**Background**

We supply service robots to restaurant groups, which run them in fleets beside their waiting staff. Guests now expect food to travel covered. We need an enclosed restaurant delivery robot: a self-driving carrier that brings dishes from kitchen to table. Our customers will take 2,000 a year.

**Goals**

- Four serving levels, each for 10 kg and a 330 mm plate; 40 kg in all.
- At least three levels are enclosed, open by hand from both sides, and take dishes 130 mm tall.
- It drives at 1.2 m/s and works 8 hours on one charge.
- It notices when a level has been emptied, and shows guests which level is theirs. Staff give it orders at the robot.
- It sees people, chair legs and table tops ahead.

**Constraints**

- At most 600 mm wide, 650 mm long and 1,350 mm high. It must turn round in an 800 mm aisle.
- At most 80 kg empty.
- Fully loaded, it climbs ramps of 1 in 12 and crosses thresholds 12.7 mm high.
- An emergency stop brings it to rest within 1.2 m from full speed, loaded, on a dry floor or down a dry ramp. It holds on the ramp without power.
- One person can push it away when it is stopped or switched off.
- It charges from the fleet's existing chargers: 28.6 V, 8 A, with a twist-lock plug for a 16 mm panel socket.
- The battery can be changed while the robot stands.
- A spilt 0.4 litre drink on an enclosed level must not reach the electrics, and what it leaves must be easy to wipe out.
- It works indoors, on floors that may be wet near the kitchen.

The designer's answer:

**What the floor and the load ask**

I size at the brief's limits: 80 kg empty plus 40 kg of food is 120 kg, or 1,177 N.

- A 1 in 12 ramp pulls back with 1,177 × 0.083 = 98 N. I take rolling drag as 2 %, or 24 N.
- A guest's hand may push the head with 100 N.
- A person may lean on an open door with 60 N.

**Decisions**

1. **The drive axle lies at mid-length, with two casters ahead and two behind.** The robot then turns on its own middle. Its furthest corner, on the screen, is about 308 mm out, so it needs a circle of about 620 mm. An axle 150 mm further forward would put that corner 450 mm from the turning point, and 900 mm doesn't fit the aisle.

2. **The casters carry the frame; the drive wheels are sprung.** With all six wheels rigid, front casters on a 12.7 mm strip would lift the axle 12.7 × 190 / 343 = 7 mm, and both drive wheels would hang. Sprung casters would let the dishes sink and lean with the load. So each motor trails on a 6 mm steel rocker, pivoted 118 mm ahead of the axle and 56 mm up. The spring gives 14 N/mm × 12.5 mm = 175 N at a 104 mm lever. That is 154 N at the tyre, and the 4.4 kg motor and the rocker bring it to about 200 N. The wheel can drop 12 mm and rise 14 mm.

3. **Hub motors drive directly.** A geared motor inboard of the wheel would take the room of the damper and the battery.
   - Steady climb: (98 + 24) / 2 × 0.1 m = 6.1 Nm a wheel, against 7 Nm rated and 18 Nm peak.
   - Speed: 115 rpm on a 200 mm tyre is 1.2 m/s.
   - Holding: 98 / 2 × 0.1 = 4.9 Nm, against 7 Nm from each spring-applied brake.

4. **In an emergency stop, brakes and motors work together.** The brakes fall at once, the driver brakes the motors, and two relays cut its supply about 2 s later. Braking lightens a trailing tyre by 56/118 of the braking force, so at a friction of 0.7 each tyre gives 105 N. Down the ramp that leaves (210 − 98) / 120 = 0.93 m/s², or 0.77 m, plus 0.24 m for 0.2 s of reaction. Ramps are marked on the robot's map, and the computer slows it to 0.3 m/s before each descent. A button behind the charging flap releases both brakes, so that one person can push the robot.

5. **A metal frame carries the load, and the covers carry none of it.** A load-bearing moulded shell would creep under the trays and have to come off for service. A 4 mm steel bottom plate steps down to hold the battery low. Above it stand aluminium decks of 5 and 6 mm, four extruded 20 × 40 mm posts and a 5 mm head plate. The posts' feet would twist a bare deck. A 50 × 40 × 3 mm channel therefore runs between each pair of posts, at foot and head; it is over 60 times as stiff as an equal width of 6 mm deck. I estimate 1.1 mm of fore-and-aft sway at the head under 100 N.

6. **Two hinged leaves close each side.** One leaf per side would swing at a radius of about 450 mm into the aisle; two swing at 234 mm. A roller shutter has slots that food gets into. The leaves are 3 mm frosted polycarbonate, thickened to 4.5 mm at the hinges. There, 60 N at a 205 mm lever over two 78 mm hinges gives a mean of about 23 MPa, and I estimate 35 MPa at the peak; at 3 mm the mean alone would be 53 MPa, close to yield. Magnets hold the doors shut.

7. **Every tray is weighed.** The middle trays hang between two 30 kg bar cells in the pillars, because a cell under each would take headroom. The top and bottom trays stand on one 50 kg cell each. Screws set to 0.5 mm stop an overload. A middle tray that is leant on comes down on four rests.

8. **A closed pan collects spills.** It lies under the three enclosed trays, and its floor falls 1 in 50 to two cups of 0.24 litres. The bottom tray lifts off without tools, so the cups come out and the pan can be wiped. The three trays end at least 5 mm short of the sills. Middle trays as wide as the doors allow would reach 20 mm over them, and as the sills' tops fall outward by 1 degree, drops would run down outside. In the pillars' liners, a 0.5 mm neoprene seal closes the 2 mm gap round each middle tray's hangers; glue wouldn't hold one of silicone. At 50 Shore A it pushes back with at most about 2.5 × 30 × 0.5 / 2 = 19 N/mm, against at least 294 / 0.5 = 588 N/mm from the bar cell, so it takes at most 3.2 % of the weight, and calibration allows for that. Silicone sealant, not in the model yet, is to close the fixed gaps round the rests and the lead slots at the liners' feet.

9. **Eyes, signs and power.** A lidar in the front slot sees 238 degrees. Three depth cameras look up from the base, forward, and down from the head. Lamps over the enclosed trays show whose dish it is, LED displays in the head do so for the top tray, and a 10.1 inch screen faces staff at the rear. Seven lithium cells suit the 28.6 V charger, and 25.2 V × 30 Ah is 756 Wh. Leads rise through grommets in the decks and lie over the tray boards on the posts, so a pillar's shell comes off and leaves them in place. Motor and brake leads bend with the rockers.

**Making it, at 2,000 a year**

- Covers, trays, doors and display lenses: injection moulded. The volume carries the moulds, and ribs, lugs and bosses come with the walls. Walls are mostly 3 mm, with draft. Holes across the pull are drilled.
- Plates, brackets, rockers and door stops: laser cut, and bent where needed. Threads and seats on powder-coated frame plates are masked.
- Posts and hinges: extruded, then machined.
- Deck beams and the top tray's block: sawn from stock and drilled.
- Tray pads, slot seals and camera gasket: die cut. Lamp lenses: laser cut. Circuit boards: etched and assembled.
- Pivot stands: milled from bar and drilled in a jig that places the dowel holes.
- Columns and rests: turned.
- Bought: motors with brakes, casters, dampers, battery, driver, computer, sensors, load cells, screen and standard screws.

**Putting it together, and getting back in**

1. Fit lower columns, casters, motor driver and battery housing to the bottom plate.
2. Build each drive aside and dowel it to the plate.
3. Add the lidar deck with its electronics, then the upper deck with beams, light ring and posts.
4. Lay in the drip pan. Fit weighing arms, boards, upper cameras and the head plate.
5. Lay and plug the harness while the pillars are open.
6. Slide in the battery from the rear. Close wheel covers, skirts and pillars, bond the slot seals and run the sealant, then close sills and rails.
7. Fit the enclosed trays and cups, then screen, top case and top tray. Hang the doors last.

For a new battery, two screws free the rear skirt, whose leads have slack, and two more free the hatch.

**Check against the brief**

- Size: met; about 523 × 570 × 1,218 mm.
- Turning in 800 mm: met; about 620 mm.
- Mass: specified and estimated at 72 kg. That is under 80 kg, but the larger battery brings my estimate to about 77 kg and leaves 3 kg for the wider base; to be weighed.
- Four levels of 10 kg: met by the cells' ratings, as even with all 10 kg at one end of a middle tray, the load falls on a 30 kg cell; to be load tested.
- 330 mm plate: met; the smallest tray pad is 384 mm across.
- Dishes 130 mm tall: met; the least height is 153 mm, under the upper door stop.
- Enclosed, open from both sides: met for three levels. Gaps of 14 mm remain above and below the doors, and the finger slot, about 40 × 137 mm, is open, so they keep off most touches and coughs but don't seal.
- 1.2 m/s and the ramp: met when dry, with 6.1 of 7 Nm. Thrust presses a trailing tyre down, so each needs a friction of 61 / 229 = 0.27 for a steady climb, and more to start; a wet ramp is to be tested.
- Threshold: to be tested. From standstill, fully loaded, the front casters ask for about 380 N and the motors peak at 360 N, so it must arrive rolling. To start again from a stop against a strip, it needs larger front casters or motors that peak above 19 Nm.
- Emergency stop: about 1.0 m down a dry ramp; to be tested. On a wet ramp, at a friction of 0.3, it hardly slows from full speed, and with a dead driver the brakes alone need about 2.3 m down a dry one. That is why it enters each descent at 0.3 m/s; the brakes alone then stop it in about 0.8 m even at a friction of 0.3, which the tread must be proved to give in the wet. They have only about 7 N to spare there over the ramp's 98 N, so that stop is to be tested fully loaded.
- Holding without power: met on a dry ramp, with 4.9 of 7 Nm. Nose down, each tyre needs a friction of 49 / 177 = 0.28, so a wet ramp is to be tested.
- Pushing by one person: met by the release button, with 24 N on the level and 98 + 24 = 122 N up the ramp, fully loaded; with no battery, a lever on each brake does it.
- 8 hours: missed; about 4 hours at full draw. Full cells would allow 94 W on average, the 28.6 V charger stops a little short of full, and the logic supply alone can draw 118 W. The battery must grow: with 24 N × 1.2 m/s = 29 W for rolling, a shift can take 147 × 8 / 25.2 = 47 Ah. A quarter more, for the drive's losses and the short charge, makes about 59 Ah, against 30 Ah now. That costs about 5 kg and a bay for a pack of about 5.8 litres instead of 3; how it fits between the casters and the motor driver has to be worked out.
- Charger: met for voltage, current and hole; 28.6 / 7 = 4.09 V a cell is under 4.2 V, and the 16 mm socket takes 10 A against 8 A. The socket also counts on the plug to join a pilot contact to minus, which the buyer must confirm.
- Battery change while standing: met with the rear casters trailing. One that is turned inward stands in the battery's way, so the robot is first rolled forward a little.
- Spill: to be tested. The cups hold 0.48 litres, and the pan catches what one cup can't. Drops from the trays' rims fall inside the sills, seals close the hangers' slots in the pillars' liners, and sealant is to close the rest. But what splashes on a door drips on a sill, and some of it may run down outside; the sills need a raised outer edge if it gets to the light ring.
- Signs and orders: met by six lamps, three LED displays and the screen.
- Emptied trays: not shown yet. The cells' drift and the seals' drag have to be worked out against the lightest dish; the weighing is to be tested with the slots' seals fitted.
- Seeing ahead: to be tested.
- Wet floors: on the level, at a friction of 0.3, the tyres' 105 N stop it in about 1.1 m, if the tread gives that. Splashes on motors and brakes are to be tested.
- Known weakness: the skirt keeps the casters close together, so I expect about 1 degree of sideways lean under 45 N at the head. A steady 100 N from the side would lean an empty robot much further, onto a rocker's stop and perhaps over. So the 100 N of a guest's hand is missed from the side, and whether the robot falls is to be tested. It is missed from behind too: after rolling forward, and with its weight at mid-length, the empty robot has at most 706 N × 0.153 m = 108 Nm about its front casters, and less as it leans, against 100 N × 1.1 m = 110 Nm. After backing, it is missed from the front instead, with 706 N × 0.14 m = 99 Nm about the rear casters. The base must grow toward the 600 × 650 mm allowed, with casters and drive wheels further out; how far has to be worked out for 100 N at the head from any side, and it costs a new skirt and bottom plate.

**Not yet steady enough to go among guests**

The model that follows has neither the larger battery nor the wider base. Its release waits for both, for the proof of the tread and for the tests listed above.

design.py (build123d, millimetres) builds the pieces and their assembly, and ends with product, the parts list, where each made piece names the folder of its shop programs. Part 1 of 4:

FILE: design.py
"""Enclosed restaurant delivery robot: two braked hub motors on sprung rockers, four casters, four weighing trays, four doors.

The front looks along -y. Covers that follow the body's oval have the body's axis at floor level as their origin.
"""
import math
from functools import cache

from build123d import *


# ---- The body in plan: half width, half length, and the radii of flank, corner and end
BODY_OVAL = (253, 277, 560, 200, 440)
WALL = 3                    # the mouldings
DRAFT = 1.5
SEAM = 0.3                  # each cover stops this short of a seam
LUG_W, LUG_DRAFT = 16, 0.55
ROOT_R = WALL / 2           # in the corners where a moulding's walls meet
GATE_RELIEF = (10, 2, 0.8)  # in the inner edge of a rim, under the stub of a lens's gate: length, width and depth

# ---- Base covers. Profiles are (offset from the oval, height, corner radius)
SKIRT_BOTTOM, SKIRT_TOP = 35, 302
SKIRT = [(-8, SKIRT_BOTTOM), (2, 56, 25), (-1, SKIRT_TOP - 2.5, 4), (-11, SKIRT_TOP)]
LIDAR_Y, SLOT_Z, SLOT_HALF = -175, 248, 15
GROOVE_HALF, GROOVE_DEPTH, GROOVE_FLOOR, GROOVE_END_Y, GROOVE_BLEND = 41, 26, 11, -52, 12
SLOT_BACK = [(68, -133), (226, -50)]            # the slot's back wall leaves the lidar 238 degrees
SCOOP_AT, SCOOP_TILT, SCOOP_W, SCOOP_BELOW = (0, -266, 207), 30, 112, 24
SCOOP_BLENDS, POCKET_BLENDS = (4, 3), (3, 2.5)      # round the floor and round the rim
WINDOW_W, WINDOW_BEVEL = 72, 1.2
WHEEL_COVER_R, WHEEL_COVER_Z, WHEEL_COVER_PROUD, WHEEL_COVER_BEVEL = 110, 98, 6.5, 11
FLAP_Y0, FLAP_Y1, FLAP_Z, FLAP_H, FLAP_HOLE_Y = 5, 85, 246, 44, 17
FLAP_PIN, PIN_D, PIN_L, PIN_HOLES = (-242, 60), 3, 50, (3.1, 3.2)       # in the box and in the flap
FLAP_MAGNET_AT, FLAP_MAGNET = (-249.5, 9.5, FLAP_Z), (4, 2)
FLAP_OPEN = 86
STOP_Z, POCKET_W, POCKET_H, POCKET_Y = 282, 96, 52, 260
VENT_Z, VENT_W, VENT_H, LOW_HOLE_Z, LOW_HOLE_D = 240, 88, 8, 100, 10
COLLAR_D, COLLAR_T = 40, 1
DECK_RIBS_X, SEAM_RIBS_Z, SEAM_LAP = (110, 185), (282, 292), 9
RING_BOTTOM, RING_OUT, RING_END_X = 302.5, -3.5, 62

# ---- White frame: pillars, sills and head rails are one skin with a window in each flank
SILL_BOTTOM, SILL_TOP, RAIL_BOTTOM, BAND_BOTTOM, BAND_TOP = 322, 354, 1010, 1037, 1078
WAIST, FRAME_BACK, WINDOW_EDGE_R = -11, -32, 14
BAND_OUT = (5.5, -4.5)
SKIN = [(0, SILL_BOTTOM), (0, 385, 500), (WAIST, 510, 1200), (WAIST, 1004, 40), (7.5, 1028, 6), (BAND_OUT[0], BAND_BOTTOM)]
PILLAR_HALF, SILL_SEAM_X, RAIL_SEAM_X = 106, 192, 174
WINDOW = [(300, RAIL_BOTTOM), (119, RAIL_BOTTOM, 30), (PILLAR_HALF, 945, 300), (PILLAR_HALF, 485, 400), (142, SILL_TOP, 42), (300, SILL_TOP)]
DIFFUSER = [(205, 330), (243, 480, 150), (243, 950, 25), (205, 1030)]       # in y and z
DIFFUSER_Z = (398, 972)
DIFFUSER_PLAY, DIFFUSER_END_PLAY, DIFFUSER_LAP, DIFFUSER_FLANGE = 0.3, 0.7, 4, 1.5
RECESS = [(-255, 96, 985, 1007, 10), (-262.5, 130, 960, 1011.7, 24), (-286, 150, 885, 1026.3, 36)]   # y, width, from, to, radius
RECESS_BLENDS = (8, 6)
FORWARD_EYE_Z, DOWN_EYE, DOWN_TILT = 996, (0, -266.2, 1014), 58
CHIN_HALF, CHIN_LEAN, CHIN_SPLAY, CHIN_R, CHIN_BLEND = 86, 12, 25, 40, 8
CHIN_SEAM_Z, SEAM_GROOVE = 978, (0.8, 0.5)      # width and depth

# ---- Head
CASE_TOP = 1088.5
CASE = [(-4, BAND_TOP + SEAM), (-6.5, 1086.5, 6), (-26, CASE_TOP, 20), (-36, CASE_TOP)]
BUTTON_W, BUTTON_H, BUTTON_Y = 66, 27, -186
SCREEN_W, SCREEN_H, SCREEN_T, SCREEN_R, SCREEN_LEAN, SCREEN_FOOT = 262, 238, 17, 28, 24, (0, 270, 993)
SUPPORT_HALF, SUPPORT_Y, SUPPORT_TOP = 116, 198, 1140
SCREEN_RIM, GLASS_GAP = 2.6, 0.4
DAM, DAM_H = (8, 10.5), 4       # from the edge of the top tray's plate
LIP_TOP, LIP_HALF = 1121, 60

# ---- Trays
TOP_TRAY_Y, TOP_TRAY_Z = -29, 1092
TOP_TRAY_FRONT, TOP_TRAY_REAR = (225, 220, 900, 172, 412), (225, 220, 900, 130, 900)
BOTTOM_TRAY, BOTTOM_TRAY_Z = (215, 215.5, 560, 140, 1500), 358.5       # at least 5 short of the sills, so that drops fall into the pan
SHELF_TRAY, SHELF_TRAY_Z = BOTTOM_TRAY, (579, 802)
TRAY_H, SHELF_TRAY_H, TRAY_DISH, PAD_T, PAD_MARGIN, TOP_PAD_MARGIN = 11, 16, 3.5, 2, 17, 28

# ---- Doors
DOOR_MID, DOOR_HALF, DOOR_X, DOOR_Y, DOOR_CORNER, DOOR_GAP = 682, 314, 250, 223, (172, 57), 1.2
DOOR = [(-13, -DOOR_HALF), (0, 2.5 - DOOR_HALF, 11), (0, DOOR_HALF - 2.5, 11), (-13, DOOR_HALF)]
FINGER_W, FINGER_H = 40, 137
HINGE_AT, HINGE_PITCH, HINGE_L, HINGE_R, DOOR_OPEN = (182, 225), 412, 78, 6, 110
PAD_W, PAD_THICK, PAD_BOSS, DOOR_PULL = 26, 2, 1, 57
HINGE_WALL = 4.5            # the strips, and the doors' corners: 35 MPa with 60 N on a door at its stop
HINGE_HOLES = [(2.5, -24.5), (-2.5, 0), (2.5, 24.5)]        # from the pad's middle, toward the barrel and up
STRIP_PAD_X, STRIP_PAD_T, STRIP_GAP = 162, 2.5, 1.6
HINGE_PIN, HINGE_BORES, KNUCKLE_PLAY, LEAF_T = (4, 70), (3.98, 4.1), 0.1, 4      # in the body and in the leaf
STOP_FLOOR, LEAF_END = 4.4, 6.4     # from the hinge's axis to the floors of the gaps in the body and in the leaf
CATCH_W, CATCH_H, CATCH_T = 36, 40, 4
CATCH_TOE, CATCH_FOOT_W, CATCH_SCREW = 196, 64, (217, 11)
MAGNET_D, MAGNET_H, MAGNET_AT, CUP_D, CUP_FLOOR, CATCH_PAD = 10, 10, (9, 293), 14.2, 1.2, (1.5, 32, 12)
CUP_H = CUP_FLOOR + MAGNET_H + 0.1
CATCH_X = DOOR_X - WALL - 0.2 - CUP_H - CATCH_PAD[0]
STRIP_NOTCH_Z = (586, 696, 808)
STRIP_LUGS, STRIP_SCREW_Z = [(502, 124), (640, 60), (895, 140)], (456, 525, 640, 850, 915)       # height and width

# ---- Chassis
PAN_Z, SHELF_Z, CHASSIS_T, PAN_HALF_X, PAN_REAR, SHELF_EDGE = 38, 122, 4, 150, 85, -9
DECK_Z, DECK_T, UPPER_T, HEAD_Z, HEAD_T = 195, 5, 6, 1023, 5
DECK_TOP, UPPER_TOP, HEAD_TOP, SHELF_TOP, PAN_TOP = DECK_Z + DECK_T, SILL_BOTTOM + UPPER_T, HEAD_Z + HEAD_T, SHELF_Z + CHASSIS_T, PAN_Z + CHASSIS_T
DECK_EDGE, UPPER_EDGE, HEAD_EDGE, HEAD_REAR = -4, -7, -8, 247        # a knock on the skirt goes into the lidar deck's edge
PAN_EDGE_BREAK = 0.3        # on the cut edges of the pan's underside, which a hand meets under the skirt; milled, and too small to be drawn
WING_X, WING_END = 72, 230      # the bottom plate's rear wings; the battery slides out between them
WHEEL_NOTCH, GUARD_T, GUARD_X, GUARD_TOP, GUARD_SCREW = (182, 70), 2, (164, 237), 219, (171, 45)
COLUMN_D, TAP_DEPTH = 16, 20
LIMITER, LIMITER_HOLE = (8.05, 6.5, WALL), 8     # a sleeve in each of the skirts' lugs takes the screw's clamping force
LOWER_COLUMNS, SKIRT_COLUMN = [(88, -118), (85, -228), (112, 108), (88, 218)], (196, 162)
BEAM_W, BEAM_H, BEAM_T, BEAM_L, BEAM_SLANT = 50, 40, 3, 486, 25
BEAM_COLUMNS_Y, BEAM_TIES_Y = (-114, 70, 205), (-20, 130)
COVER_LUG, COVER_TAB_Z = (226, 108), 82
RING_BOSS_ANGLES, RING_BOSS_OFFSET = (-72, -45, -10, 10, 45, 72), -22
SILL_LUGS, BAR_RIBS_Y, BAR_RIB_T = [(205, 58), (205, -58), (186, 128), (186, -128)], (40, 106, 165), 1.8
LENS_LUGS_FRONT, LENS_LUGS_SIDE = (-140, 140), (-130, 0, 130)
CASE_WELLS, CASE_HOLE = [(150, -130), (150, 80)], 4.8       # ISO 273 coarse: the moulded wells stray by 0.8 over their diagonal
GROMMET_D, DRIVER_WAY, BRAKE_WAY, BATTERY_WAY, UPPER_WAYS = 30, (32, -112), (172, 112), (0, 210), [(0, -240), (0, 240)]
HEAD_WAY_Y, HEAD_WAY = 227, (40, 16, 6)
DRIP_EDGE, DRIP_T, DRIP_RIM, DRIP_BOSS_H = -26, 2.5, 15, 16
DRIP_LOW, DRIP_FALL = 3.5, 0.02         # the pan's floor falls 1 in 50 toward each sump, to this height over the deck
SUMP_X, SUMP, SUMP_LEDGE, SUMP_DEPTH, DRIP_CUP_T, DRIP_CUP_PLAY = 142, (66, 104, 12), 5, 46, 2, 0.6     # each cup holds 0.24 litres

# ---- Drive
WHEEL_D, WHEEL_W, WHEEL_X, RIM_D, AXLE_D = 200, 50, 211, 160, 20
AXLE_Z = WHEEL_D / 2
MOTOR_PILOT, MOTOR_FLANGE, MOTOR_HOLES, BRAKE_D, BRAKE_W = 30, (72, 11), 20, 96, 16.5
# The frame stands on its four casters. Each drive wheel trails on a rocker, and a spring presses its tyre down with 200 N
PIVOT, ROCK = (-118, 56), (-6, 7)       # degrees; the drive wheel drops 12 or rises 14 against the casters
CHEEK_X, CHEEK_T, CHEEK_TOP, CHEEK_BOSS, CHEEK_END = 152, 6, 182, 14, 42
PIVOT_D, PIVOT_L, PIVOT_THREAD, BUSH_D, BUSH_L, BUSH_FLANGE, PIVOT_WASHER = 16, 50, 12, 20, 16, (24, 2), (24, 13, 2.5)
END_FLOAT = 0.5             # 0.3 to 0.95 with the shoulder at +0.25/0, the flanges at 0.07 and the stand faced to 0.05 each way
PIVOT_STAND, STAND_BAR = (PIVOT_L - 2 * BUSH_FLANGE[1] - END_FLOAT, 40), 50
STAND_Y, FOOT_Y, FOOT_SCREW_X, TOP_SCREW_X, TYRE_ROOM = -122, -135, 7, 13, (-6, 114, 105)      # the room's centre and radius
DOWEL, DOWEL_X, DOWEL_HOLES = (5, 12), 17, (4.98, 5.05)     # in the stand and in the plate; they keep a wheel's toe within 0.1 degree
DOWEL_POSITION = 0.05       # the zone for each dowel hole, reamed through the jig's hardened bushes
CHEEK_FACE = CHEEK_X + CHEEK_T
SHOULDER_X = CHEEK_FACE + PIVOT_WASHER[2]
PIVOT_X = SHOULDER_X + PIVOT_L / 2
DAMPER_Z, DAMPER_L, DAMPER_STROKE, DAMPER_X, EYE_W = 160, 125, (-15, 12), 135, 11
SPRING_WIRE, SPRING_D, SPRING_FREE, SPRING_SEATS = 3.5, 28, 97.5, (22, 107)        # 14 N/mm: 175 N as fitted, 23 N at the lower stop
SLEEVE_D, SLEEVE_L, SPACER_D, STAND_SPACER_L, CHEEK_SPACER_L, BUFFER_D, BUFFER_W = 12, 12, 16, 22, 11, 26, 12
CASTERS_AT, CASTER_D, CASTER_W, CASTER_TRAIL = [(84, -178), (108, 165)], 100, 32, 25        # as far out as the skirt lets them swing
CASTER_PLATE, CASTER_HOLES, CASTER_T, CASTER_RACE = 72, 56, 3, SHELF_Z - 10

# ---- Pillar posts and weighing
POST_X, POST_Y, POST_W, POST_DEPTH, POST_PORT, POST_WALL, POST_WEB = 67, 226, 40, 20, 14, 3, 10
SHELL_SCREW_Z, SHELL_HOLE, LINER_WING = (385, 700, 945), 6.2, 5
SLOT_PLAY = 2.5             # the long mouldings shrink and grow along their slots
BOARD_Z, TRAY_BOARD, BOARD_SCREW_DOWN, BOARD_THREAD_L, BOARD_T = (520, 745, 918), (2 * POST_X + 10, 34), 10, 8, 1.6
BOARD_Y = POST_Y + POST_DEPTH + BOARD_T     # the tray boards lie on the posts, so a pillar's shell comes off and leaves the harness in place
TRAY_PLUGS = {"bus in": (0, -1), "cell A": (21, -1), "strips": (-21, -1), "bus out": (-26, 1), "cell B": (28, 1)}       # x, and the lower or upper edge
BAR_CELL, BAR_Y, BAR_X, CELL_PITCH = (80, 12.7), 235, 27.5, 15
BLOCK_CELL, BLOCK_SPAN, BLOCK_WEB = (30, 130, 22), 106, 3
BAR_SPACER, BLOCK_SPACER, BAR_SPACER_T, SPACER_T = (28, 14), (30, 24), 6, 4
OVERLOAD_GAP = 0.5          # set with a feeler gauge under the fitted tray, and locked by a nut
SPIDER_EDGE, SPIDER_ARM, SPIDER_SPINE = -4.5, (64, 130), (98, 30)
EDGE_STOP, EDGE_GAP = (150, 100), 2     # 10 kg at 150 off centre take 1.5; the spider lands on its stops before the cell is at full scale
REST_L, REST_GAP = 48, 1.2  # a middle tray that is leant on comes down on its rests
PLATE_OVAL, PLATE_T, TRAY_SCREW, HANGER_T, HANGER_Y = (160, 198, 900, 110, 500), 5, (125, 105), 4, (168, 186)
HANGER_HOLE, PLATE_WASHER = 10, (15, 5.3, 2)      # a plate floats 2.5 each way until its screws are tight
BRACKET_T, STRAP_H = 3, 16
SLOT_SEAL = (44, 16, 0.5)   # width, height and thickness; thin, so that it takes little of the weight
BULGE_Z, HANGER_W, LAMP_ABOVE, LAMP_SLOT, LAMP_LENS_T = 975, 30, 12, (36, 7), 2
GLOW_Z = (470, 950)

# ---- Electrics
BATTERY, BATTERY_PLAY, BATTERY_SOCKET_Z, BATTERY_PLUG = (136, 175, 124), 1.5, 122, (34, 16, 26)
FOAM, FOAM_SQUEEZE = (120, 20, 5), 0.3
FOAM_GAP = FOAM[2] * (1 - FOAM_SQUEEZE)
PAN_FRONT, HOUSING_Z = PAN_REAR - BATTERY[1] - FOAM_GAP, PAN_TOP + BATTERY[2] + FOAM_GAP
HOUSING_T, HOUSING_SCREWS = 1.5, [(81, -60), (81, 30)]
HATCH_T, HATCH_SCREW, HATCH_TOP, HATCH_TAB, HATCH_WINDOW = 2, (79, 92), 160, (35, 24), (100, 70, 6, 0, 102)
DRIVER_AT, DRIVER, DRIVER_HOLES = (0, -180), (150, 97, 31), (70, 35)
COMPUTER_AT, COMPUTER, COMPUTER_HOLES = (0, -22), (150, 105, 52), (70, 40)
FLANGE_T, EAR_W = 3, 12
POWER_AT, POWER_BOARD, STANDOFF_H, MAIN_FUSE = (0, 137), (200, 110), 12, (-60, 35)
POWER_HOLES = [(x, y) for x in (-95, 0, 95) for y in (-50, 50)]
POWER_PLUGS = {"battery": (-82, 33), "driver": (82, 33), "charger": (-92, 4), "power button": (-92, -14), "right brake": (-92, -32), "left brake": (92, -32), "ring": (92, -14), "stop button": (92, 4),
               "computer": (-78, -47), "data": (-54, -48), "battery data": (-36, -48), "driver logic": (-18, -48), "front bus": (18, -48), "head": (36, -48), "rear bus": (54, -48),
               "release": (-79, -10)}
CAMERA, CAMERA_HOLES, CAMERA_BACK, MOUNT_T = (90, 25), 45, 28.5, 2
CAMERA_PLUG, CAMERA_LEAD, GASKET, GASKET_WEB, GASKET_T = (16, 7, 9.5), 6.5, (87, 22), 3, 0.8
LOW_MOUNT_SCREW = (22, -220)
LIDAR_D, LIDAR_BASE, LIDAR_HEAD_D, LIDAR_H, LIDAR_HOLES = 68, 28, 60, 57, 20
SPEAKER, SPEAKER_Y, SPEAKER_HOLES = (72, 24, 52), 240, 28
SCREEN_SCREWS, GLASS_T, PANEL_BACK, SCREEN_CABLE = [(x, y) for x in (28, -28) for y in (-28, 10)], 1.5, 6.5, (0, -52, 24, 14)
STAND_HALF, STAND_T, STAND_SCREWS = 40, 4, [(30, 180), (30, 205)]
PORT_FLOOR, TAIL_FLOOR, PORT_STEP_Y, SOCKET_Y, BUTTON_PITCH = -238, -217.5, 54, 39.5, 22.4
PORT_HOLES = [(SOCKET_Y, FLAP_Z), *[(FLAP_HOLE_Y, FLAP_Z + s * BUTTON_PITCH / 2) for s in (1, -1)]]       # charging socket, power button, brake release
PORT_THREAD, PORT_FLATS, STOP_THREAD = 16, 14.6, 22
CLEAR = {3: 3.4, 4: 4.5, 5: 5.5, 6: 6.6}        # clearance holes
PITCH = {3: 0.5, 4: 0.7, 5: 0.8, 6: 1, 8: 1.25, 12: 1.75, 16: 1, 22: 1}
SUNK_HEAD = {4: 8.96, 6: 13.44}                 # ISO 10642
PILOT = {2.9: 2.3, 4.2: 3.3}                    # for thread-forming screws


# ---------------------------------------------------------------- Shapes that many pieces share
def sin(a):
    return math.sin(math.radians(a))


def cos(a):
    return math.cos(math.radians(a))


def tan(a):
    return math.tan(math.radians(a))


def core_size(d):
    """The drill for a thread."""
    return round(d - PITCH[d] + 0.01, 1)


def both(points):
    """The points and their mirror images across x = 0."""
    return [(s * p[0], *p[1:]) for p in points for s in (1, -1)]


def four(x, y):
    return both([(x, y), (x, -y)])


def oval(front, rear=None):
    """The tangent arcs (x, y, radius, from, to) of a three-radius oval; the angles are those of the outward normal."""
    def half(a, b, flank, corner, end):
        d, p, q = math.hypot(flank - a, end - b), flank - corner, end - corner
        t = math.degrees(math.atan2(b - end, flank - a) + math.acos((p * p + d * d - q * q) / (2 * p * d)))
        x, y = a - flank + p * cos(t), p * sin(t)
        u = math.degrees(math.atan2(y - b + end, x))
        return [(x, y, corner, t, u), (0, b - end, end, u, 180 - u), (-x, y, corner, 180 - u, 180 - t)]
    a, flank = front[0], front[2]
    back, fore = half(*(rear or front)), [(-x, -y, r, s + 180, e + 180) for x, y, r, s, e in half(*front)]
    return [(a - flank, 0, flank, fore[2][4] - 360, back[0][3]), *back, (flank - a, 0, flank, back[2][4], fore[0][3]), *fore]


BODY = oval(BODY_OVAL)


def on_oval(angle, offset=0, arcs=BODY):
    x, y, r = next(a[:3] for a in arcs if (angle - a[3]) % 360 <= a[4] - a[3] + 1e-9)
    return x + (r + offset) * cos(angle), y + (r + offset) * sin(angle)


def angle_at(value, offset=0, along=0):
    """Where, in the first quarter, the offset oval has that x (along 0) or y (along 1)."""
    low, high = 0, 90
    for _ in range(50):
        mid = (low + high) / 2
        low, high = (mid, high) if (on_oval(mid, offset)[along] > value) != bool(along) else (low, mid)
    return low


def oval_y(x, offset=0):
    return on_oval(angle_at(abs(x), offset), offset)[1]


def oval_x(y, offset=0):
    return on_oval(angle_at(abs(y), offset, 1), offset)[0]


def offset_of(p):
    """How far a point stands outside the body's oval."""
    x, y = abs(p.X), abs(p.Y)
    return next(math.hypot(x - a[0], y - a[1]) - a[2] for a in BODY[:3] if math.degrees(math.atan2(y - a[1], x - a[0])) <= a[4] + 1e-6)


def oval_face(arcs, offset=0):
    return Face(Wire([Edge.make_three_point_arc(*[(x + (r + offset) * cos(t), y + (r + offset) * sin(t)) for t in (s, (s + e) / 2, e)]) for x, y, r, s, e in arcs]))


def rounded(points, closed=True):
    """A line through (x, y, radius) corners."""
    spots, runs, edges = [Vector(p[0], p[1]) for p in points], [], []
    for k, p in enumerate(spots):
        if r := points[k][2] if len(points[k]) > 2 else 0:
            a, b = (spots[k - 1] - p).normalized(), (spots[(k + 1) % len(spots)] - p).normalized()
            half = a.get_angle(b) / 2
            runs.append([p + a * (r / tan(half)), p + (a + b).normalized() * (r / sin(half) - r), p + b * (r / tan(half))])
        else:
            runs.append([p])
    for k, run in enumerate(runs):
        following = runs[(k + 1) % len(runs)][0]
        if len(run) == 3:
            edges.append(Edge.make_three_point_arc(*run))
        if (closed or k < len(runs) - 1) and (run[-1] - following).length > 1e-6:
            edges.append(Edge.make_line(run[-1], following))
    return Wire(edges)


def inset(points, by, closed=False):
    """The same line, moved to its left."""
    out, last = [], len(points) - 1
    for k, p in enumerate(points):
        here = Vector(p[0], p[1])
        a, b = (here - Vector(*points[k - 1][:2])).normalized(), (Vector(*points[(k + 1) % len(points)][:2]) - here).normalized()
        a, b = (b, b) if k == 0 and not closed else (a, a) if k == last and not closed else (a, b)
        moved = here + Vector(-(a + b).Y, (a + b).X) * (by / (1 + a.dot(b)))
        r = p[2] if len(p) > 2 else 0
        out.append((moved.X, moved.Y, max(r - math.copysign(1, a.cross(b).Z) * by, 0) if r else 0))
    return out


def run_to(points, first=None, last=None):
    """The line with its first or last leg run on to these heights."""
    def meet(p, q, z):
        return p if z is None else (p[0] + (q[0] - p[0]) * (z - p[1]) / (q[1] - p[1]), z)
    return [meet(points[0], points[1], first), *points[1:-1], meet(points[-1], points[-2], last)]


def oblong(w, h, r, x=0, y=0):
    """A rectangle with round corners, anticlockwise."""
    return [(x + sx * w / 2, y + sy * h / 2, r) for sx, sy in ((1, -1), (1, 1), (-1, 1), (-1, -1))]


def radial(arc, angle):
    return Plane((arc[0] + arc[2] * cos(angle), arc[1] + arc[2] * sin(angle), 0), (cos(angle), sin(angle), 0), (sin(angle), -cos(angle), 0))


def carried(arcs, line):
    return [Face.revolve(e, a[4] - a[3], Axis((a[0], a[1], 0), (0, 0, 1))) for a in arcs for e in (radial(a, a[3]) * line).edges()]


def swept(profile, start, end, arcs=BODY):
    """A closed profile swept along the oval between two angles."""
    line = rounded(profile)
    arcs = [(x, y, r, max(s + k, start), min(e + k, end)) for k in (-360, 0, 360) for x, y, r, s, e in arcs if s + k < end - 1e-6 and e + k > start + 1e-6]
    return Solid(Shell([*carried(arcs, line), Face(radial(arcs[0], start) * line), Face(radial(arcs[-1], end) * line)])).fix()


def oval_body(profile, arcs=BODY):
    """An open profile swept right round the oval, and closed flat at both its ends."""
    return Solid(Shell([*carried(arcs, rounded(profile, False)), *[Pos(0, 0, p[1]) * oval_face(arcs, p[0]) for p in (profile[0], profile[-1])]])).fix()


def prism(points, plane, near, far, draft=0):
    """An anticlockwise outline, true to size on the plane, drawn out along the plane's normal and narrowing that way by the draft."""
    if not draft:
        return Solid.extrude(plane.offset(near) * Face(rounded(points)), plane.z_dir * (far - near))
    return Solid.make_loft([plane.offset(s) * rounded(inset(points, s * tan(draft), True)) for s in (near, far)], ruled=True)


def block(x0, x1, y0, y1, z0, z1):
    return Solid.make_box(abs(x1 - x0), abs(y1 - y0), abs(z1 - z0), Plane((min(x0, x1), min(y0, y1), min(z0, z1))))


def peg(at, way, d, length, draft=0):
    """A round boss or hole that starts at a point and narrows by the draft."""
    plane = Plane(at, z_dir=way)
    return Solid.make_cone(d / 2, d / 2 - length * tan(draft), length, plane) if draft else Solid.make_cylinder(d / 2, length, plane)


def lug(at, toward, z, reach=60, slot=0):
    """A tongue that runs from a screw toward its wall; slot is the size of a screw that comes in from the other side."""
    plane = Plane((*at, z), (cos(toward), sin(toward), 0), UP)
    half, r, splay, taper = LUG_W / 2, (slot + 0.4) / 2, reach * tan(DRAFT), tan(LUG_DRAFT)
    tip = [(-5, half), (-5, r + 0.15), (r, r, r - 0.1), (r, -r, r - 0.1), (-5, -r - 0.15), (-5, -half)] if slot else [(-half, half, 3), (-half, -half, 3)]
    side = [(-9, 12 * taper), (reach + 1, (2 - reach) * taper), (reach + 1, WALL + (reach - 2) * taper), (-9, WALL - 12 * taper)]
    return prism([(reach, -half - splay), (reach, half + splay), *tip], plane, -1, WALL + 1).intersect(prism(side, Plane(plane.origin, plane.x_dir, -plane.y_dir), -20, 20)).solid()


def folded(line, t, radius=None):
    """The section of a sheet that lies to the left of a line, bent with an inside radius of one thickness unless another is given."""
    def left(a, b, c):
        return (b[0] - a[0]) * (c[1] - b[1]) > (b[1] - a[1]) * (c[0] - b[0])
    skin = [line[0], *[(*b, (radius or t) + t * left(a, b, c)) for a, b, c in zip(line, line[1:], line[2:])], line[-1]]
    return [*skin, *inset(skin, t)[::-1]]


def through(plane, *patterns, depth=20):
    """Holes square to a plane: (diameter, places) for each size."""
    return [peg(plane.from_local_coords((x, y, -depth / 2)), plane.z_dir, d, depth) for d, places in patterns for x, y in places]


def around(centre, x, y):
    return [(centre[0] + u, centre[1] + v) for u, v in four(x, y)]


def within(solids, body):
    return [part for s in solids for part in s.intersect(body).solids()]


UP, DOWN, STANDING = (0, 0, 1), (0, 0, -1), (Align.CENTER, Align.CENTER, Align.MIN)
FORE, AFT, LEFT, RIGHT = (0, -1, 0), (0, 1, 0), (1, 0, 0), (-1, 0, 0)
SIDE = Plane.YZ                                                 # y and z, looking along x
FRONT = Plane.XZ                                                # x and z, its normal toward the front
REAR = Plane((0, 0, 0), (-1, 0, 0), (0, 1, 0))
SCOOP = Plane(SCOOP_AT, (1, 0, 0), (0, -cos(SCOOP_TILT), sin(SCOOP_TILT)))
DOWN_LOOK = Plane(DOWN_EYE, (1, 0, 0), (0, -cos(DOWN_TILT), -sin(DOWN_TILT)))
SCREEN = Plane(Vector(SCREEN_FOOT) + Vector(0, -sin(SCREEN_LEAN), cos(SCREEN_LEAN)) * (SCREEN_H / 2), (-1, 0, 0), (0, cos(SCREEN_LEAN), sin(SCREEN_LEAN)))


# ---------------------------------------------------------------- Base covers
def skirt_body(wall=0):
    """The base's outer body, or the room that lies a wall inside it."""
    line = inset(SKIRT, wall)
    if not wall:
        return oval_body(line)
    lip = line[-1]
    return oval_body([*run_to(line, SKIRT_BOTTOM - 2)[:-1], (SKIRT[-1][0] + 1, lip[1]), (SKIRT[-1][0] + 1, SKIRT_TOP + 2)])


def wheel_arch(gap=0):
    return peg((-300, 0, WHEEL_COVER_Z), (1, 0, 0), 2 * (WHEEL_COVER_R + gap), 600)


def ledge_splay():
    """Toward the seams the rim's ledge falls back under the light ring, so that its edge has draft."""
    x = BODY_OVAL[0] + SKIRT[-1][0]
    side = [(x - 3, -55), (x + 2.5, 0), (x - 3, 55)]
    return prism([*side, *[(-u, v) for u, v in side[::-1]]], Plane.XY.offset(SKIRT_TOP), -5, 1)


def skirt_screws(side):
    return both([(SKIRT_COLUMN[0], side * SKIRT_COLUMN[1])])


def skirt_lugs(side):
    """Two lugs at the rim, where a key reaches them on a standing robot, and pairs of ribs that take the lidar deck's edge between them."""
    edge = [(x, side * oval_y(x, DECK_EDGE - 4)) for x, _ in both([(x, 0) for x in DECK_RIBS_X])]
    ribs = [lug(p, side * 90, z, 30) for p in edge for z in (DECK_Z - WALL - 0.4, DECK_TOP + 0.4)]
    return within([*ribs, *[lug(p, side * 90, PAN_TOP - WALL, 70) for p in skirt_screws(side)]], skirt_body(WALL / 2))


def lug_holes(d, places, z):
    return through(Plane.XY.offset(z + WALL / 2), (d, places), depth=WALL + 1)


def seam_ribs():
    """They run on past the rear skirt's seams and lie behind the front skirt."""
    x, under = BODY_OVAL[0] + SKIRT[2][0] - 2 * WALL, skirt_body(WALL + 0.2)
    plan = prism([(x + 0.8, -SEAM_LAP), (x + 10, -SEAM_LAP), (x + 10, 90), (x - 0.4, 90)], Plane.XY, 0, SKIRT_TOP)
    ribs = within([prism(oblong(40, 1.8, 0, -x, z), REAR, -SEAM_LAP, 90, -LUG_DRAFT / 2) for z in SEAM_RIBS_Z], plan)
    ribs = [*within(ribs, under), *within(within(ribs, skirt_body(WALL / 2)), block(0, 300, SEAM, 100, 0, SKIRT_TOP))]
    return [*ribs, *[rib.mirror(Plane.YZ) for rib in ribs]]


def lidar_groove(wall):
    """The bevelled groove round the front, with a round end on each flank."""
    slope = (GROOVE_HALF - GROOVE_FLOOR) / GROOVE_DEPTH
    deep, grown = GROOVE_DEPTH + wall, wall * math.hypot(1, slope)
    inner, outer = GROOVE_FLOOR + grown - wall * slope, GROOVE_HALF + grown + 6 * slope
    end = angle_at(-GROOVE_END_Y, 0, 1)
    with BuildPart() as groove:
        add(swept([(6, SLOT_Z - outer), (6, SLOT_Z + outer), (-deep, SLOT_Z + inner), (-deep, SLOT_Z - inner)], 180 + end, 360 - end))
        for angle, turn in ((180 + end, 180), (360 - end, -180)):
            plane = radial(BODY[4 if turn > 0 else 0], angle)
            half = plane * Face(rounded([(6, SLOT_Z), (6, SLOT_Z + outer), (-deep, SLOT_Z + inner), (-deep, SLOT_Z)]))
            add(Solid.revolve(half, 180, Axis(plane.from_local_coords((0, SLOT_Z)), plane.x_dir * (-1 if turn < 0 else 1))))
    return groove.part


def lidar_slot(wall):
    (x0, y0), (x1, y1) = SLOT_BACK
    plan = [(-300, -320), (300, -320), (300, y1 + (300 - x1) * (y1 - y0) / (x1 - x0)), (x0, y0, 40), (-x0, y0, 40), (-300, y1 + (300 - x1) * (y1 - y0) / (x1 - x0))]
    height = [(y, SLOT_Z + s * (SLOT_HALF + wall - (y + 255) * tan(0.6))) for y, s in ((-330, -1), (10, -1), (10, 1), (-330, 1))]
    slot = prism(inset(plan, -wall, True), Plane.XY, SLOT_Z - 30, SLOT_Z + 30).intersect(prism(height, SIDE, -310, 310)).solid()
    return slot.fillet(ROOT_R + wall, [e for e in slot.edges() if abs(e.center().X) < 250 and e.center().Y > -200 and abs((e % 0.5).Z) < 0.5])


def dished(hollow, way, radius):
    """A hollow that opens this way, with a blend round its floor."""
    return hollow.fillet(radius, hollow.faces().sort_by(Axis((0, 0, 0), way))[0].edges())


def scoop(wall):
    outline = inset(oblong(SCOOP_W, 100, 14, 0, 50 - SCOOP_BELOW), -wall / cos(24), True)
    return dished(prism(outline, SCOOP, -wall, 30, -24), SCOOP.z_dir, SCOOP_BLENDS[0] + wall).intersect(block(-99, 99, -300, -200, 150, SLOT_Z)).solid()


def make_front_skirt(drilled=True):
    with BuildPart() as room:
        add(skirt_body(WALL))
        add(lidar_groove(WALL), mode=Mode.SUBTRACT)
        fillet([e for e in room.edges(Select.NEW) if min(offset_of(e @ t) for t in (0, 0.5, 1)) > -3 - WALL], GROOVE_BLEND - WALL)
        add(lidar_slot(WALL), mode=Mode.SUBTRACT)
        fillet([e for e in room.edges(Select.NEW) if e.length > 40], ROOT_R)
        add(scoop(WALL), mode=Mode.SUBTRACT)
        fillet(room.edges(Select.NEW), ROOT_R)
    with BuildPart() as skirt:
        add(skirt_body())
        add(lidar_groove(0), mode=Mode.SUBTRACT)
        fillet([e for e in skirt.edges(Select.NEW) if min(offset_of(e @ t) for t in (0, 0.5, 1)) > -3], GROOVE_BLEND)
        add(scoop(0), mode=Mode.SUBTRACT)
        fillet(skirt.edges(Select.NEW), SCOOP_BLENDS[1])
        add(lidar_slot(0), mode=Mode.SUBTRACT)
        add(room.part, mode=Mode.SUBTRACT)
        add([block(-300, 300, -SEAM, 300, 0, 400), wheel_arch(), ledge_splay()], mode=Mode.SUBTRACT)
        add(prism(oblong(WINDOW_W + 2, 15, 7.4, 0, SCOOP_AT[2]), FRONT, 255, 280, -DRAFT / 10), mode=Mode.SUBTRACT)
        floor = min(skirt.faces().filter_by(GeomType.PLANE).filter_by(lambda f: f.inner_wires()), key=lambda f: abs(SCOOP.to_local_coords(f.center()).Z))
        chamfer(floor.inner_wires()[0].edges(), WINDOW_BEVEL)
        # The lidar's head rises through the slot's floor
        notch = [(-38, 55), (-32.5, -33, 31), (32.5, -33, 31), (38, 55)]
        add(prism(notch, Plane((0, LIDAR_Y, SLOT_Z - SLOT_HALF), LEFT, (0, -sin(DRAFT), cos(DRAFT))), -15, 24), mode=Mode.SUBTRACT)
        add(skirt_lugs(-1))
        if drilled:
            add(lug_holes(LIMITER_HOLE, skirt_screws(-1), PAN_TOP - WALL), mode=Mode.SUBTRACT)
    return skirt.part


def ring_gap(gap=0):
    """Where the rear skirt rises between the ends of the light ring."""
    outline = [(-RING_END_X - 24, SKIRT_TOP - 12), (RING_END_X + 24, SKIRT_TOP - 12), (RING_END_X - 6, SILL_BOTTOM + 8), (6 - RING_END_X, SILL_BOTTOM + 8)]
    return prism(inset(outline, -gap, True), REAR, 200, 300)


def flap_outline(gap, y0=FLAP_Y0):
    half, taper = FLAP_H / 2 + gap, tan(0.6)
    root, corner = half + (FLAP_Y1 - y0) * taper, 4 * (y0 > 0)
    return [(y0 - gap, FLAP_Z - root, corner), (FLAP_Y1 + gap, FLAP_Z - half, half - 0.1), (FLAP_Y1 + gap, FLAP_Z + half, half - 0.1), (y0 - gap, FLAP_Z + root, corner)]


def make_rear_skirt(drilled=True):
    pocket = oblong(POCKET_W, POCKET_H, 12, 0, STOP_Z)
    line, inner = run_to(SKIRT[:3], None, SILL_BOTTOM - 2 * SEAM), inset(SKIRT, WALL)
    low = [*SKIRT, *run_to(inner, SKIRT_BOTTOM)[::-1]]
    high = [*line, *run_to(inner[:3], SKIRT_BOTTOM, line[-1][1])[::-1]]
    middle = prism(oblong(2 * RING_END_X + 26, 340, 0, 0, 170), REAR.offset(269), -69, 31, 3)
    with BuildPart() as skirt:
        add(swept(high, 70, 110).intersect(middle).solid())
        add(block(-99, 99, 200, 300, SKIRT_TOP + 1, 340).cut(ring_gap()), mode=Mode.SUBTRACT)
        add(swept(low, -2, 182).cut(middle).solids())
        # The rim's ledge stops short of the raised wall, which leaves the mould's steel room between them
        gap = [(-RING_END_X - 36, 250), (RING_END_X + 36, 250), (RING_END_X + 16, 270), (-RING_END_X - 16, 270)]
        add(within([prism(gap, Plane.XY.offset(SKIRT_TOP), -10, 10, 1)], oval_body(run_to(inner[1:3], 200, SILL_BOTTOM))), mode=Mode.SUBTRACT)
        add([block(-300, 300, -300, SEAM, 0, 400), wheel_arch(), ledge_splay()], mode=Mode.SUBTRACT)
        add(within([dished(prism(inset(pocket, -WALL, True), REAR.offset(POCKET_Y), -WALL, 25, -12), REAR.z_dir, POCKET_BLENDS[0] + WALL)], oval_body([(-2.5, 200), (-2.5, 330)])))
        fillet(skirt.edges(Select.NEW), ROOT_R)
        add(dished(prism(pocket, REAR.offset(POCKET_Y), 0, 25, -12), REAR.z_dir, POCKET_BLENDS[0]), mode=Mode.SUBTRACT)
        fillet(skirt.edges(Select.NEW), POCKET_BLENDS[1])
        # 22 mm control station hole with its keyway, IEC 60947-5-1
        add([peg((0, 250, STOP_Z), (0, 1, 0), STOP_THREAD + 0.4, 20), prism(oblong(3.2, 13, 0, 0, STOP_Z + 6.5), REAR, 250, 270)], mode=Mode.SUBTRACT)
        add([prism(oblong(VENT_W, VENT_H, 3.9, 0, VENT_Z), REAR, 265, 290), peg((0, 265, LOW_HOLE_Z), (0, 1, 0), LOW_HOLE_D, 25)], mode=Mode.SUBTRACT)
        add(prism(flap_outline(0.5, -10), SIDE, -300, -200), mode=Mode.SUBTRACT)
        add([*skirt_lugs(1), *seam_ribs()])
        if drilled:
            add(lug_holes(LIMITER_HOLE, skirt_screws(1), PAN_TOP - WALL), mode=Mode.SUBTRACT)
    return skirt.part


COVER_SCREWS = [(COVER_LUG[0], s * COVER_LUG[1]) for s in (1, -1)]


def make_wheel_cover(drilled=True):
    def dome(wall):
        proud = [(d + WHEEL_COVER_PROUD, z, *r) for d, z, *r in SKIRT]
        with BuildPart() as disc:
            add(oval_body(run_to(inset(proud[1:3], wall), -30, 230)))
            add(peg((230, 0, WHEEL_COVER_Z), (1, 0, 0), 2 * (WHEEL_COVER_R - 0.3 - wall), 50, 1), mode=Mode.INTERSECT)
            rim = disc.faces().filter_by(lambda f: f.geom_type == GeomType.CONE).sort_by(Axis.X)[0]
            chamfer([e for e in rim.edges() if min((e @ t).X for t in (0, 0.5, 1)) > 238], WHEEL_COVER_PROUD * (1 - wall / 17), WHEEL_COVER_BEVEL * (1 - wall / 17), reference=rim)
            add(oval_body(inset(run_to([proud[0], (proud[0][0] + 20, proud[0][1] + 42)], SKIRT_BOTTOM - 5) + [(proud[0][0] + 20, 240)], wall)), mode=Mode.INTERSECT)
        return disc.part
    behind = SKIRT[2][0] - WALL + 0.6
    with BuildPart() as cover:
        add(dome(0))
        # A flange lies behind both skirts; its lugs hang from the lidar deck, and its tabs take a knock to the skirt columns
        x, y = SKIRT_COLUMN
        under, root = DECK_Z - 0.6, [COVER_LUG[1] + s * (LUG_W / 2 + 2) for s in (1, -1)]
        side = [(y + 10, COVER_TAB_Z - 10, 3), (y + 10, under, 5), (root[0], under), (root[0], under + 3, 1), (root[1], under + 3, 1), (root[1], under)]
        flange = [*side, *[(-u, *rest) for u, *rest in side[::-1]]]
        add(oval_body([(behind, 0), (behind, 240)]).intersect(prism(flange, SIDE.offset(240), -40, 25, 1)).solid())
        add([oval_body([(behind - WALL, -40), (behind - WALL, 250)]), dome(WALL), block(200, 300, -200, 200, -50, SKIRT_BOTTOM)], mode=Mode.SUBTRACT)
        lugs = [*[lug(p, 0, DECK_Z - WALL, 25) for p in COVER_SCREWS], *[lug((x + (COLUMN_D + LUG_W + 1) / 2, s * y), 0, COVER_TAB_Z, 18) for s in (1, -1)]]
        add(within(lugs, oval_body([(behind - 1, 0), (behind - 1, 200)])))
        if drilled:
            add(lug_holes(CLEAR[4], COVER_SCREWS, DECK_Z - WALL), mode=Mode.SUBTRACT)
    return cover.part


def make_flap(drilled=True):
    x, y = FLAP_PIN
    with BuildPart() as flap:
        add(skirt_body())
        add(skirt_body(WALL), mode=Mode.SUBTRACT)
        add(prism(flap_outline(-0.2), SIDE, -300, -200), mode=Mode.INTERSECT)
        for s in (1, -1):       # ears for the pin
            add(prism(oblong(9, 2.4, 0, y, FLAP_Z + s * (FLAP_H / 2 - 1.6)), SIDE.offset(x), -5.5, 4, 1))
        add(peg((-260, FLAP_HOLE_Y, FLAP_Z), (1, 0, 0), 9, 20), mode=Mode.SUBTRACT)
        if drilled:
            add(peg((x, y, FLAP_Z - 30), UP, PIN_HOLES[1], 60), mode=Mode.SUBTRACT)
    return flap.part


def socket_flats(gap=0):
    """The charging socket's thread lies between two flats, which take the twist of the plug."""
    return block(-50, 50, -PORT_FLATS / 2 - gap, PORT_FLATS / 2 + gap, -50, 50)


PORT_PARTS = [Plane((PORT_FLOOR, y, z), turn, (-1, 0, 0)).location for (y, z), turn in zip(PORT_HOLES, (UP, (0, 1, 0), (0, 1, 0)))]


def make_port_box(drilled=True):
    """The well behind the flap: shallow at the charging socket and the two buttons, deep where the flap's tail swings in. Its front wall closes the skirt's notch."""
    x, y = FLAP_PIN
    plane, half, first, last = SIDE.offset(x), FLAP_H / 2 + 0.2, FLAP_Y0 - 0.5, FLAP_Y1 + 1.5
    wells = [(oblong(last - start, 2 * half, 2, (start + last) / 2, FLAP_Z), floor - x) for start, floor in ((first, PORT_FLOOR), (PORT_STEP_Y, TAIL_FLOOR))]
    with BuildPart() as box:
        add([dished(prism(inset(well, -WALL, True), plane, -15, depth + WALL, 1), RIGHT, ROOT_R + WALL) for well, depth in wells])
        add(prism(oblong(96, 62, 4, 49, FLAP_Z), plane, -15, 8, 1).cut(oval_body([(d - WALL - 2, z) for d, z, _ in SKIRT[1:3]])))
        fillet(box.edges(Select.NEW), ROOT_R)
        add(skirt_body(WALL), mode=Mode.INTERSECT)
        add(within([prism(oblong(2.6, 2 * half, 0, 3, FLAP_Z), plane.offset(-8), -8, 2, -1)], skirt_body()))
        add([dished(prism(well, plane, -15, depth, 1), RIGHT, ROOT_R) for well, depth in wells], mode=Mode.SUBTRACT)
        seat = FLAP_MAGNET_AT[0] + 2 * FLAP_MAGNET[1]       # a rib carries the magnet that the flap shuts on
        add(prism(oblong(8, 2.5, 0, FLAP_MAGNET_AT[1] - 2, FLAP_MAGNET_AT[2]), SIDE.offset(seat), 0, PORT_FLOOR + 1 - seat, -0.6))
        bore = peg((0, 0, 1), DOWN, PORT_THREAD + 0.3, WALL + 2)
        add([PORT_PARTS[0] * bore.intersect(socket_flats(0.1)).solid(), *[place * bore for place in PORT_PARTS[1:]]], mode=Mode.SUBTRACT)
        if drilled:
            add(peg((x, y, FLAP_Z - 30), UP, PIN_HOLES[0], 60), mode=Mode.SUBTRACT)
    return box.part


def make_light_ring():
    """A channel open downward: the outer wall glows, the inner one carries the LED strip."""
    top, web, inner = SILL_BOTTOM, SILL_BOTTOM - WALL, -17
    section = [(RING_OUT, RING_BOTTOM), (RING_OUT - 0.5, top, 1.5), (inner - 2.6, top), (inner - 2.3, RING_BOTTOM + 3), (inner - 0.3, RING_BOTTOM + 3), (inner, web, 0.5), (RING_OUT - WALL - 0.5, web, 0.5), (RING_OUT - WALL, RING_BOTTOM)]
    with BuildPart() as ring:
        add(swept(section, 95, 445))
        add(ring_gap(0.5), mode=Mode.SUBTRACT)
        spots = [(*p, top) for p in ring_screws()]
        add([peg((x, y, top), DOWN, 6.4, 9, 1) for x, y, _ in spots])
        add([peg(p, DOWN, PILOT[2.9], 10, 0.6) for p in spots], mode=Mode.SUBTRACT)
    return ring.part


def ring_screws():
    return both([on_oval(a, RING_BOSS_OFFSET) for a in RING_BOSS_ANGLES])

# ---------------------------------------------------------------- White frame
@cache
def frame_body(wall, start, end):
    """The skin between two angles with its windows and their rounded edges, or the room that lies a wall inside it."""
    line = run_to(inset(SKIN, wall), SILL_BOTTOM - wall, BAND_BOTTOM + wall)
    back = FRAME_BACK - wall
    window = prism(inset(WINDOW, -wall, True), FRONT.offset(DOOR_Y), -90, 70, -2)
    with BuildPart() as body:
        add(swept([*line, (back, line[-1][1]), (back, line[0][1])], start, end))
        add([window, window.mirror(Plane.YZ)], mode=Mode.SUBTRACT)
        fillet([e for e in body.edges(Select.NEW) if min(offset_of(e @ t) for t in (0, 0.5, 1)) > FRAME_BACK + 7], WINDOW_EDGE_R - wall)
    return body.part


def beyond_seams():
    outline = [(SILL_SEAM_X - SEAM, 300), (320, 300), (320, 1060), (RAIL_SEAM_X - SEAM, 1060), (RAIL_SEAM_X - SEAM, 700), (SILL_SEAM_X - SEAM, 700)]
    right = prism(outline, FRONT.offset(180), -80, 120, -0.6)
    return [right, right.mirror(Plane.YZ)]


def diffuser_cut(gap=0, end_gap=0):
    ends = prism(oblong(400, DIFFUSER_Z[1] - DIFFUSER_Z[0] - 2 * end_gap, 0, 0, sum(DIFFUSER_Z) / 2), FRONT.offset(DOOR_Y), -30, 30, 6)
    return prism(inset([(-y, z) + tuple(r) for y, z, *r in DIFFUSER][::-1], gap, True), SIDE, 95, 150).intersect(ends).solid()


def pillar_bosses():
    """Bosses that bear on the posts."""
    spots = [(x, -POST_Y - POST_DEPTH, z) for x, z in both([(POST_X, z) for z in SHELL_SCREW_Z])]
    solid = within([peg(p, (0, -1, 0), 9.4, 30, -0.7) for p in spots], oval_body(inset(SKIN, WALL / 2)))
    holes = [peg(p, (0, -1, 0), PILOT[4.2], oval_y(p[0], WAIST - WALL) + p[1] + (9 if p[2] < 400 else 0), 0.5) for p in spots]
    return solid, holes


def pillar_shell(outer, room, openings):
    bosses, holes = pillar_bosses()
    cut = diffuser_cut()
    with BuildPart() as shell:
        add(outer)
        add(room, mode=Mode.SUBTRACT)
        add([*beyond_seams(), cut, cut.mirror(Plane.YZ)], mode=Mode.SUBTRACT)
        add(bosses)
        add([*holes, *openings], mode=Mode.SUBTRACT)
    return shell.part


def recess(wall):
    grow = wall * 0.45
    sections = [FRONT.offset(-y - wall) * rounded(inset(oblong(w, z1 - z0, r, 0, (z0 + z1) / 2), -grow * (k < 2) - wall * (k == 2) * 0.6, True)) for k, (y, w, z0, z1, r) in enumerate(RECESS)]
    return dished(Solid.make_loft(sections), FRONT.z_dir, RECESS_BLENDS[0])


def gate_relief(plane, reach):
    """In the inner edge of the frame's top rim, where the body reaches that far along the plane's normal."""
    length, width, depth = GATE_RELIEF
    return prism(oblong(length, 2 * depth, 0, 0, BAND_BOTTOM), plane.offset(reach + BAND_OUT[0] - WALL + width), -width - 1, 0, DRAFT)


def make_front_pillar():
    with BuildPart() as outer:
        add(frame_body(0, 205, 335))
        add(recess(0), mode=Mode.SUBTRACT)
        fillet(outer.edges(Select.NEW), RECESS_BLENDS[1])
    with BuildPart() as room:
        add(frame_body(WALL, 204, 336))
        add(recess(WALL), mode=Mode.SUBTRACT)
    eyes = [prism(oblong(WINDOW_W - 2, 14, 6.9, 0, FORWARD_EYE_Z), FRONT.offset(255), -8, 4, -DRAFT), prism(oblong(WINDOW_W, 8, 3.9, 0, DOWN_EYE[2]), FRONT.offset(266), -18, 12, -DRAFT)]
    return pillar_shell(outer.part, room.part, [*eyes, gate_relief(FRONT, BODY_OVAL[1])])


def screen_room(gap=0.4):
    """What the screen takes from the covers round it."""
    return prism(oblong(SCREEN_W + 2 * gap, SCREEN_H + 80, 5), SCREEN, -gap, 90, -DRAFT)


def make_rear_pillar():
    """Drawn facing forward like the front one, and turned round in the robot. A chin leans out of it to the screen's foot; the seam across it is a groove"""
    def chin(wall):
        plane, back = Plane((0, -SCREEN_FOOT[1], SCREEN_FOOT[2]), (1, 0, 0), (0, -sin(CHIN_LEAN), cos(CHIN_LEAN))), CHIN_HALF + 30 * tan(CHIN_SPLAY)
        plan = [(-CHIN_HALF, 0, CHIN_R), (CHIN_HALF, 0, CHIN_R), (back, 30), (-back, 30)]
        return prism(inset(plan, wall, True), plane, -110, 60).intersect(block(-150, 150, -300, -243, 800, BAND_BOTTOM)).solid()
    with BuildPart() as outer:
        add(frame_body(0, 205, 335))
        add(chin(0))
        fillet([e for e in outer.edges(Select.NEW) if e.center().Y < -250 and e.center().Z < BAND_BOTTOM - 0.5], CHIN_BLEND)
        seam = prism(oblong(2 * CHIN_HALF + 20, SEAM_GROOVE[0], 0, 0, CHIN_SEAM_Z), FRONT.offset(260), -10, 12, -LUG_DRAFT)
        add(seam.cut(Pos(0, SEAM_GROOVE[1]) * outer.part), mode=Mode.SUBTRACT)
    with BuildPart() as room:
        add([frame_body(WALL, 204, 336), chin(WALL)])
    return pillar_shell(outer.part, room.part, [Rot(0, 0, 180) * screen_room()])


def make_left_diffuser():
    """A flange behind its long edge is bonded inside the pillar."""
    with BuildPart() as strip:
        add(frame_body(WALL, 204, 336))
        add(diffuser_cut(-DIFFUSER_LAP, DIFFUSER_END_PLAY), mode=Mode.INTERSECT)
        add(frame_body(WALL + DIFFUSER_FLANGE, 203, 337), mode=Mode.SUBTRACT)
        add(diffuser_cut(DIFFUSER_FLANGE + DIFFUSER_PLAY), mode=Mode.SUBTRACT)
        add(frame_body(0, 205, 335).intersect(diffuser_cut(DIFFUSER_PLAY, DIFFUSER_END_PLAY)).solid().cut(frame_body(WALL, 204, 336)))
    return strip.part


def mirrored(part):
    with BuildPart() as other:
        add(part)
        mirror(about=Plane.YZ, mode=Mode.REPLACE)
    return other.part


def make_right_diffuser():
    return mirrored(make_left_diffuser())


CATCH_HOLES, SILL_LUG_Z = [(CATCH_SCREW[0], s * CATCH_SCREW[1]) for s in (1, -1)], UPPER_TOP + DRIP_BOSS_H


def side_bar(line, seam_x, flat, lug_z, catch_z, rib, drilled):
    """A sill or head rail: the skin's profile along one flank, with four lugs, ribs that bear on the deck, and a notch for the door catch."""
    slabs = [prism(oblong(BAR_RIB_T, 2200, 0, s * y), SIDE.offset(oval_x(y)), -45, 15, -LUG_DRAFT) for y in BAR_RIBS_Y for s in (1, -1)]
    with BuildPart() as bar:
        add(swept(line, -62, 62))
        add(block(0, seam_x + SEAM, -300, 300, 0, 1100), mode=Mode.SUBTRACT)
        add(prism(oblong(CATCH_W + 1, 2 * WALL + 2, 0, 0, catch_z), SIDE.offset(CATCH_X + 0.4), -20, 0, 3), mode=Mode.SUBTRACT)
        add(within([lug(p, 0, lug_z, 75) for p in SILL_LUGS], oval_body([(flat, lug_z - 1), (flat, lug_z + 4)])))
        add(within(slabs, swept(rib, -45, 45)))
        if drilled:
            add(lug_holes(CLEAR[4], SILL_LUGS, lug_z), mode=Mode.SUBTRACT)
    return bar.part


def make_sill(drilled=True):
    line = [SKIN[0], (0, SILL_TOP - 0.6, WINDOW_EDGE_R), (FRAME_BACK, SILL_TOP)]
    inner, middle, toe, back = inset(line, WALL), inset(line, WALL / 2), UPPER_EDGE + 0.3, DRIP_EDGE + 2
    rib = [(-WALL / 2, SILL_BOTTOM + 0.5), middle[1], (back, middle[2][1]), (back, UPPER_TOP + 0.3), (toe, UPPER_TOP), (toe, SILL_BOTTOM + 0.7)]
    return side_bar([*line, (FRAME_BACK, inner[-1][1]), *inner[-2::-1]], SILL_SEAM_X, -3.2, SILL_LUG_Z, SILL_TOP, rib, drilled)


def make_head_rail(drilled=True):
    (d0, z0, _), (d1, z1, _) = SKIN[3:5]
    knee = RAIL_BOTTOM + 0.5
    line = [(FRAME_BACK, RAIL_BOTTOM), (d0 + (d1 - d0) * (knee - z0) / (z1 - z0), knee, WINDOW_EDGE_R), *SKIN[4:]]
    inner, middle, toe, finger, back = run_to(inset(line, WALL), None, BAND_BOTTOM), run_to(inset(line, WALL / 2), None, BAND_BOTTOM - 1), HEAD_EDGE + 0.3, HEAD_EDGE - 10, FRAME_BACK + 2
    rib = [(back, middle[0][1]), *middle[1:], (finger, HEAD_TOP + 5), (finger, HEAD_TOP + 0.4), (toe, HEAD_TOP + 0.2), (toe, HEAD_Z - 0.2), (back, HEAD_Z - 0.5)]
    with BuildPart() as rail:
        add(side_bar([*line, *inner[:0:-1], (FRAME_BACK, inner[0][1])], RAIL_SEAM_X, 4.6, HEAD_TOP, RAIL_BOTTOM, rib, drilled))
        add(gate_relief(SIDE, BODY_OVAL[0]), mode=Mode.SUBTRACT)
    return rail.part


CELL_LEAD_Z = SILL_LUG_Z + 8


def make_liner():
    """The dark inner wall of a pillar, drawn for the front one. A lip at its foot sheds drips into the pan."""
    bottom, top, knee = SILL_LUG_Z + 0.5, HEAD_Z - 2.8, POST_X + POST_W / 2 + 1
    def tub(wall):
        # Beyond the posts its wings fall back, so that a door's strip can flex without bearing on them
        half, y = PILLAR_HALF - wall - 0.5, -DOOR_Y - wall
        side = [(half + 5 * tan(DRAFT), y - 5.2), (half, y - (half - knee) * tan(LINER_WING), ROOT_R if wall else 0), (knee, y)]
        face = prism([*side, *[(-x, *rest) for x, *rest in side[::-1]]], Plane.XY, bottom - 40, top + 40)
        bulge = prism(oblong(2 * (98 - wall), 120, 10 - wall, 0, BULGE_Z + 60 + wall), FRONT.offset(DOOR_Y), wall - 11, 4 + wall, -10)
        return [face, dished(bulge, FORE, ROOT_R) if wall else bulge]
    with BuildPart() as liner:
        face, bulge = tub(0)
        add(face)
        add(bulge)
        fillet([e for e in liner.edges(Select.NEW) if e.center().Z < top + 30], ROOT_R)
        add(tub(WALL), mode=Mode.SUBTRACT)
        add(prism(oblong(2 * knee - 2, 6, 0, 0, bottom), FRONT.offset(DOOR_Y), -7, 1, -8))
        fillet(liner.edges(Select.NEW).sort_by(Axis.Z)[-1], ROOT_R)
        add(prism(oblong(300, top - bottom, 0, 0, (top + bottom) / 2), FRONT.offset(DOOR_Y), -13, 10, -1), mode=Mode.INTERSECT)
        with BuildSketch(FRONT.offset(DOOR_Y)):
            with Locations(*[(BAR_X, plate_z(z) - HANGER_T / 2) for z in SHELF_TRAY_Z]):
                RectangleRounded(HANGER_W + 4, HANGER_T + 4, 1)
            with Locations(*[(0, z + LAMP_ABOVE) for z in BOARD_Z]):
                SlotOverall(*LAMP_SLOT)
            with Locations((0, CELL_LEAD_Z)):
                SlotOverall(14, 6)
            with Locations(*both([(POST_X, z) for z in REST_Z])):
                Circle(COLUMN_D / 2 + 1.5)
            for d, heights in ((4, SHELL_SCREW_Z), (5, STRIP_SCREW_Z)):
                with Locations(*both([(POST_X, z) for z in heights])):
                    SlotOverall(CLEAR[d] + SLOT_PLAY, CLEAR[d], 90)
        extrude(amount=WALL, mode=Mode.SUBTRACT)
    return liner.part


# ---------------------------------------------------------------- Head
BAND = [(BAND_OUT[0], BAND_BOTTOM + SEAM), (BAND_OUT[1], BAND_TOP)]
BAND_WALL = [(BAND[0][0], BAND[0][1] + 0.1), (BAND[1][0], BAND[1][1] - 0.1), *[(d - WALL, z) for d, z in BAND[::-1]]]
LENS_LUG_Z, LENS_LUG_IN, KEY_FLANGE = BAND_TOP - 2 * WALL, -19, 1.5


def behind_band(near, far, low=BAND_BOTTOM + 1, high=BAND_TOP - 1):
    """The section of a layer that lines the band."""
    (d0, z0), (d1, z1) = BAND
    return [(d0 - WALL - depth + (d1 - d0) * (z - z0) / (z1 - z0), z) for depth, z in ((near, low), (near, high), (far, high), (far, low))]


def lens_screws(front):
    return [(x, -oval_y(x, LENS_LUG_IN)) for x in LENS_LUGS_FRONT] if front else [(oval_x(y, LENS_LUG_IN), y) for y in LENS_LUGS_SIDE]
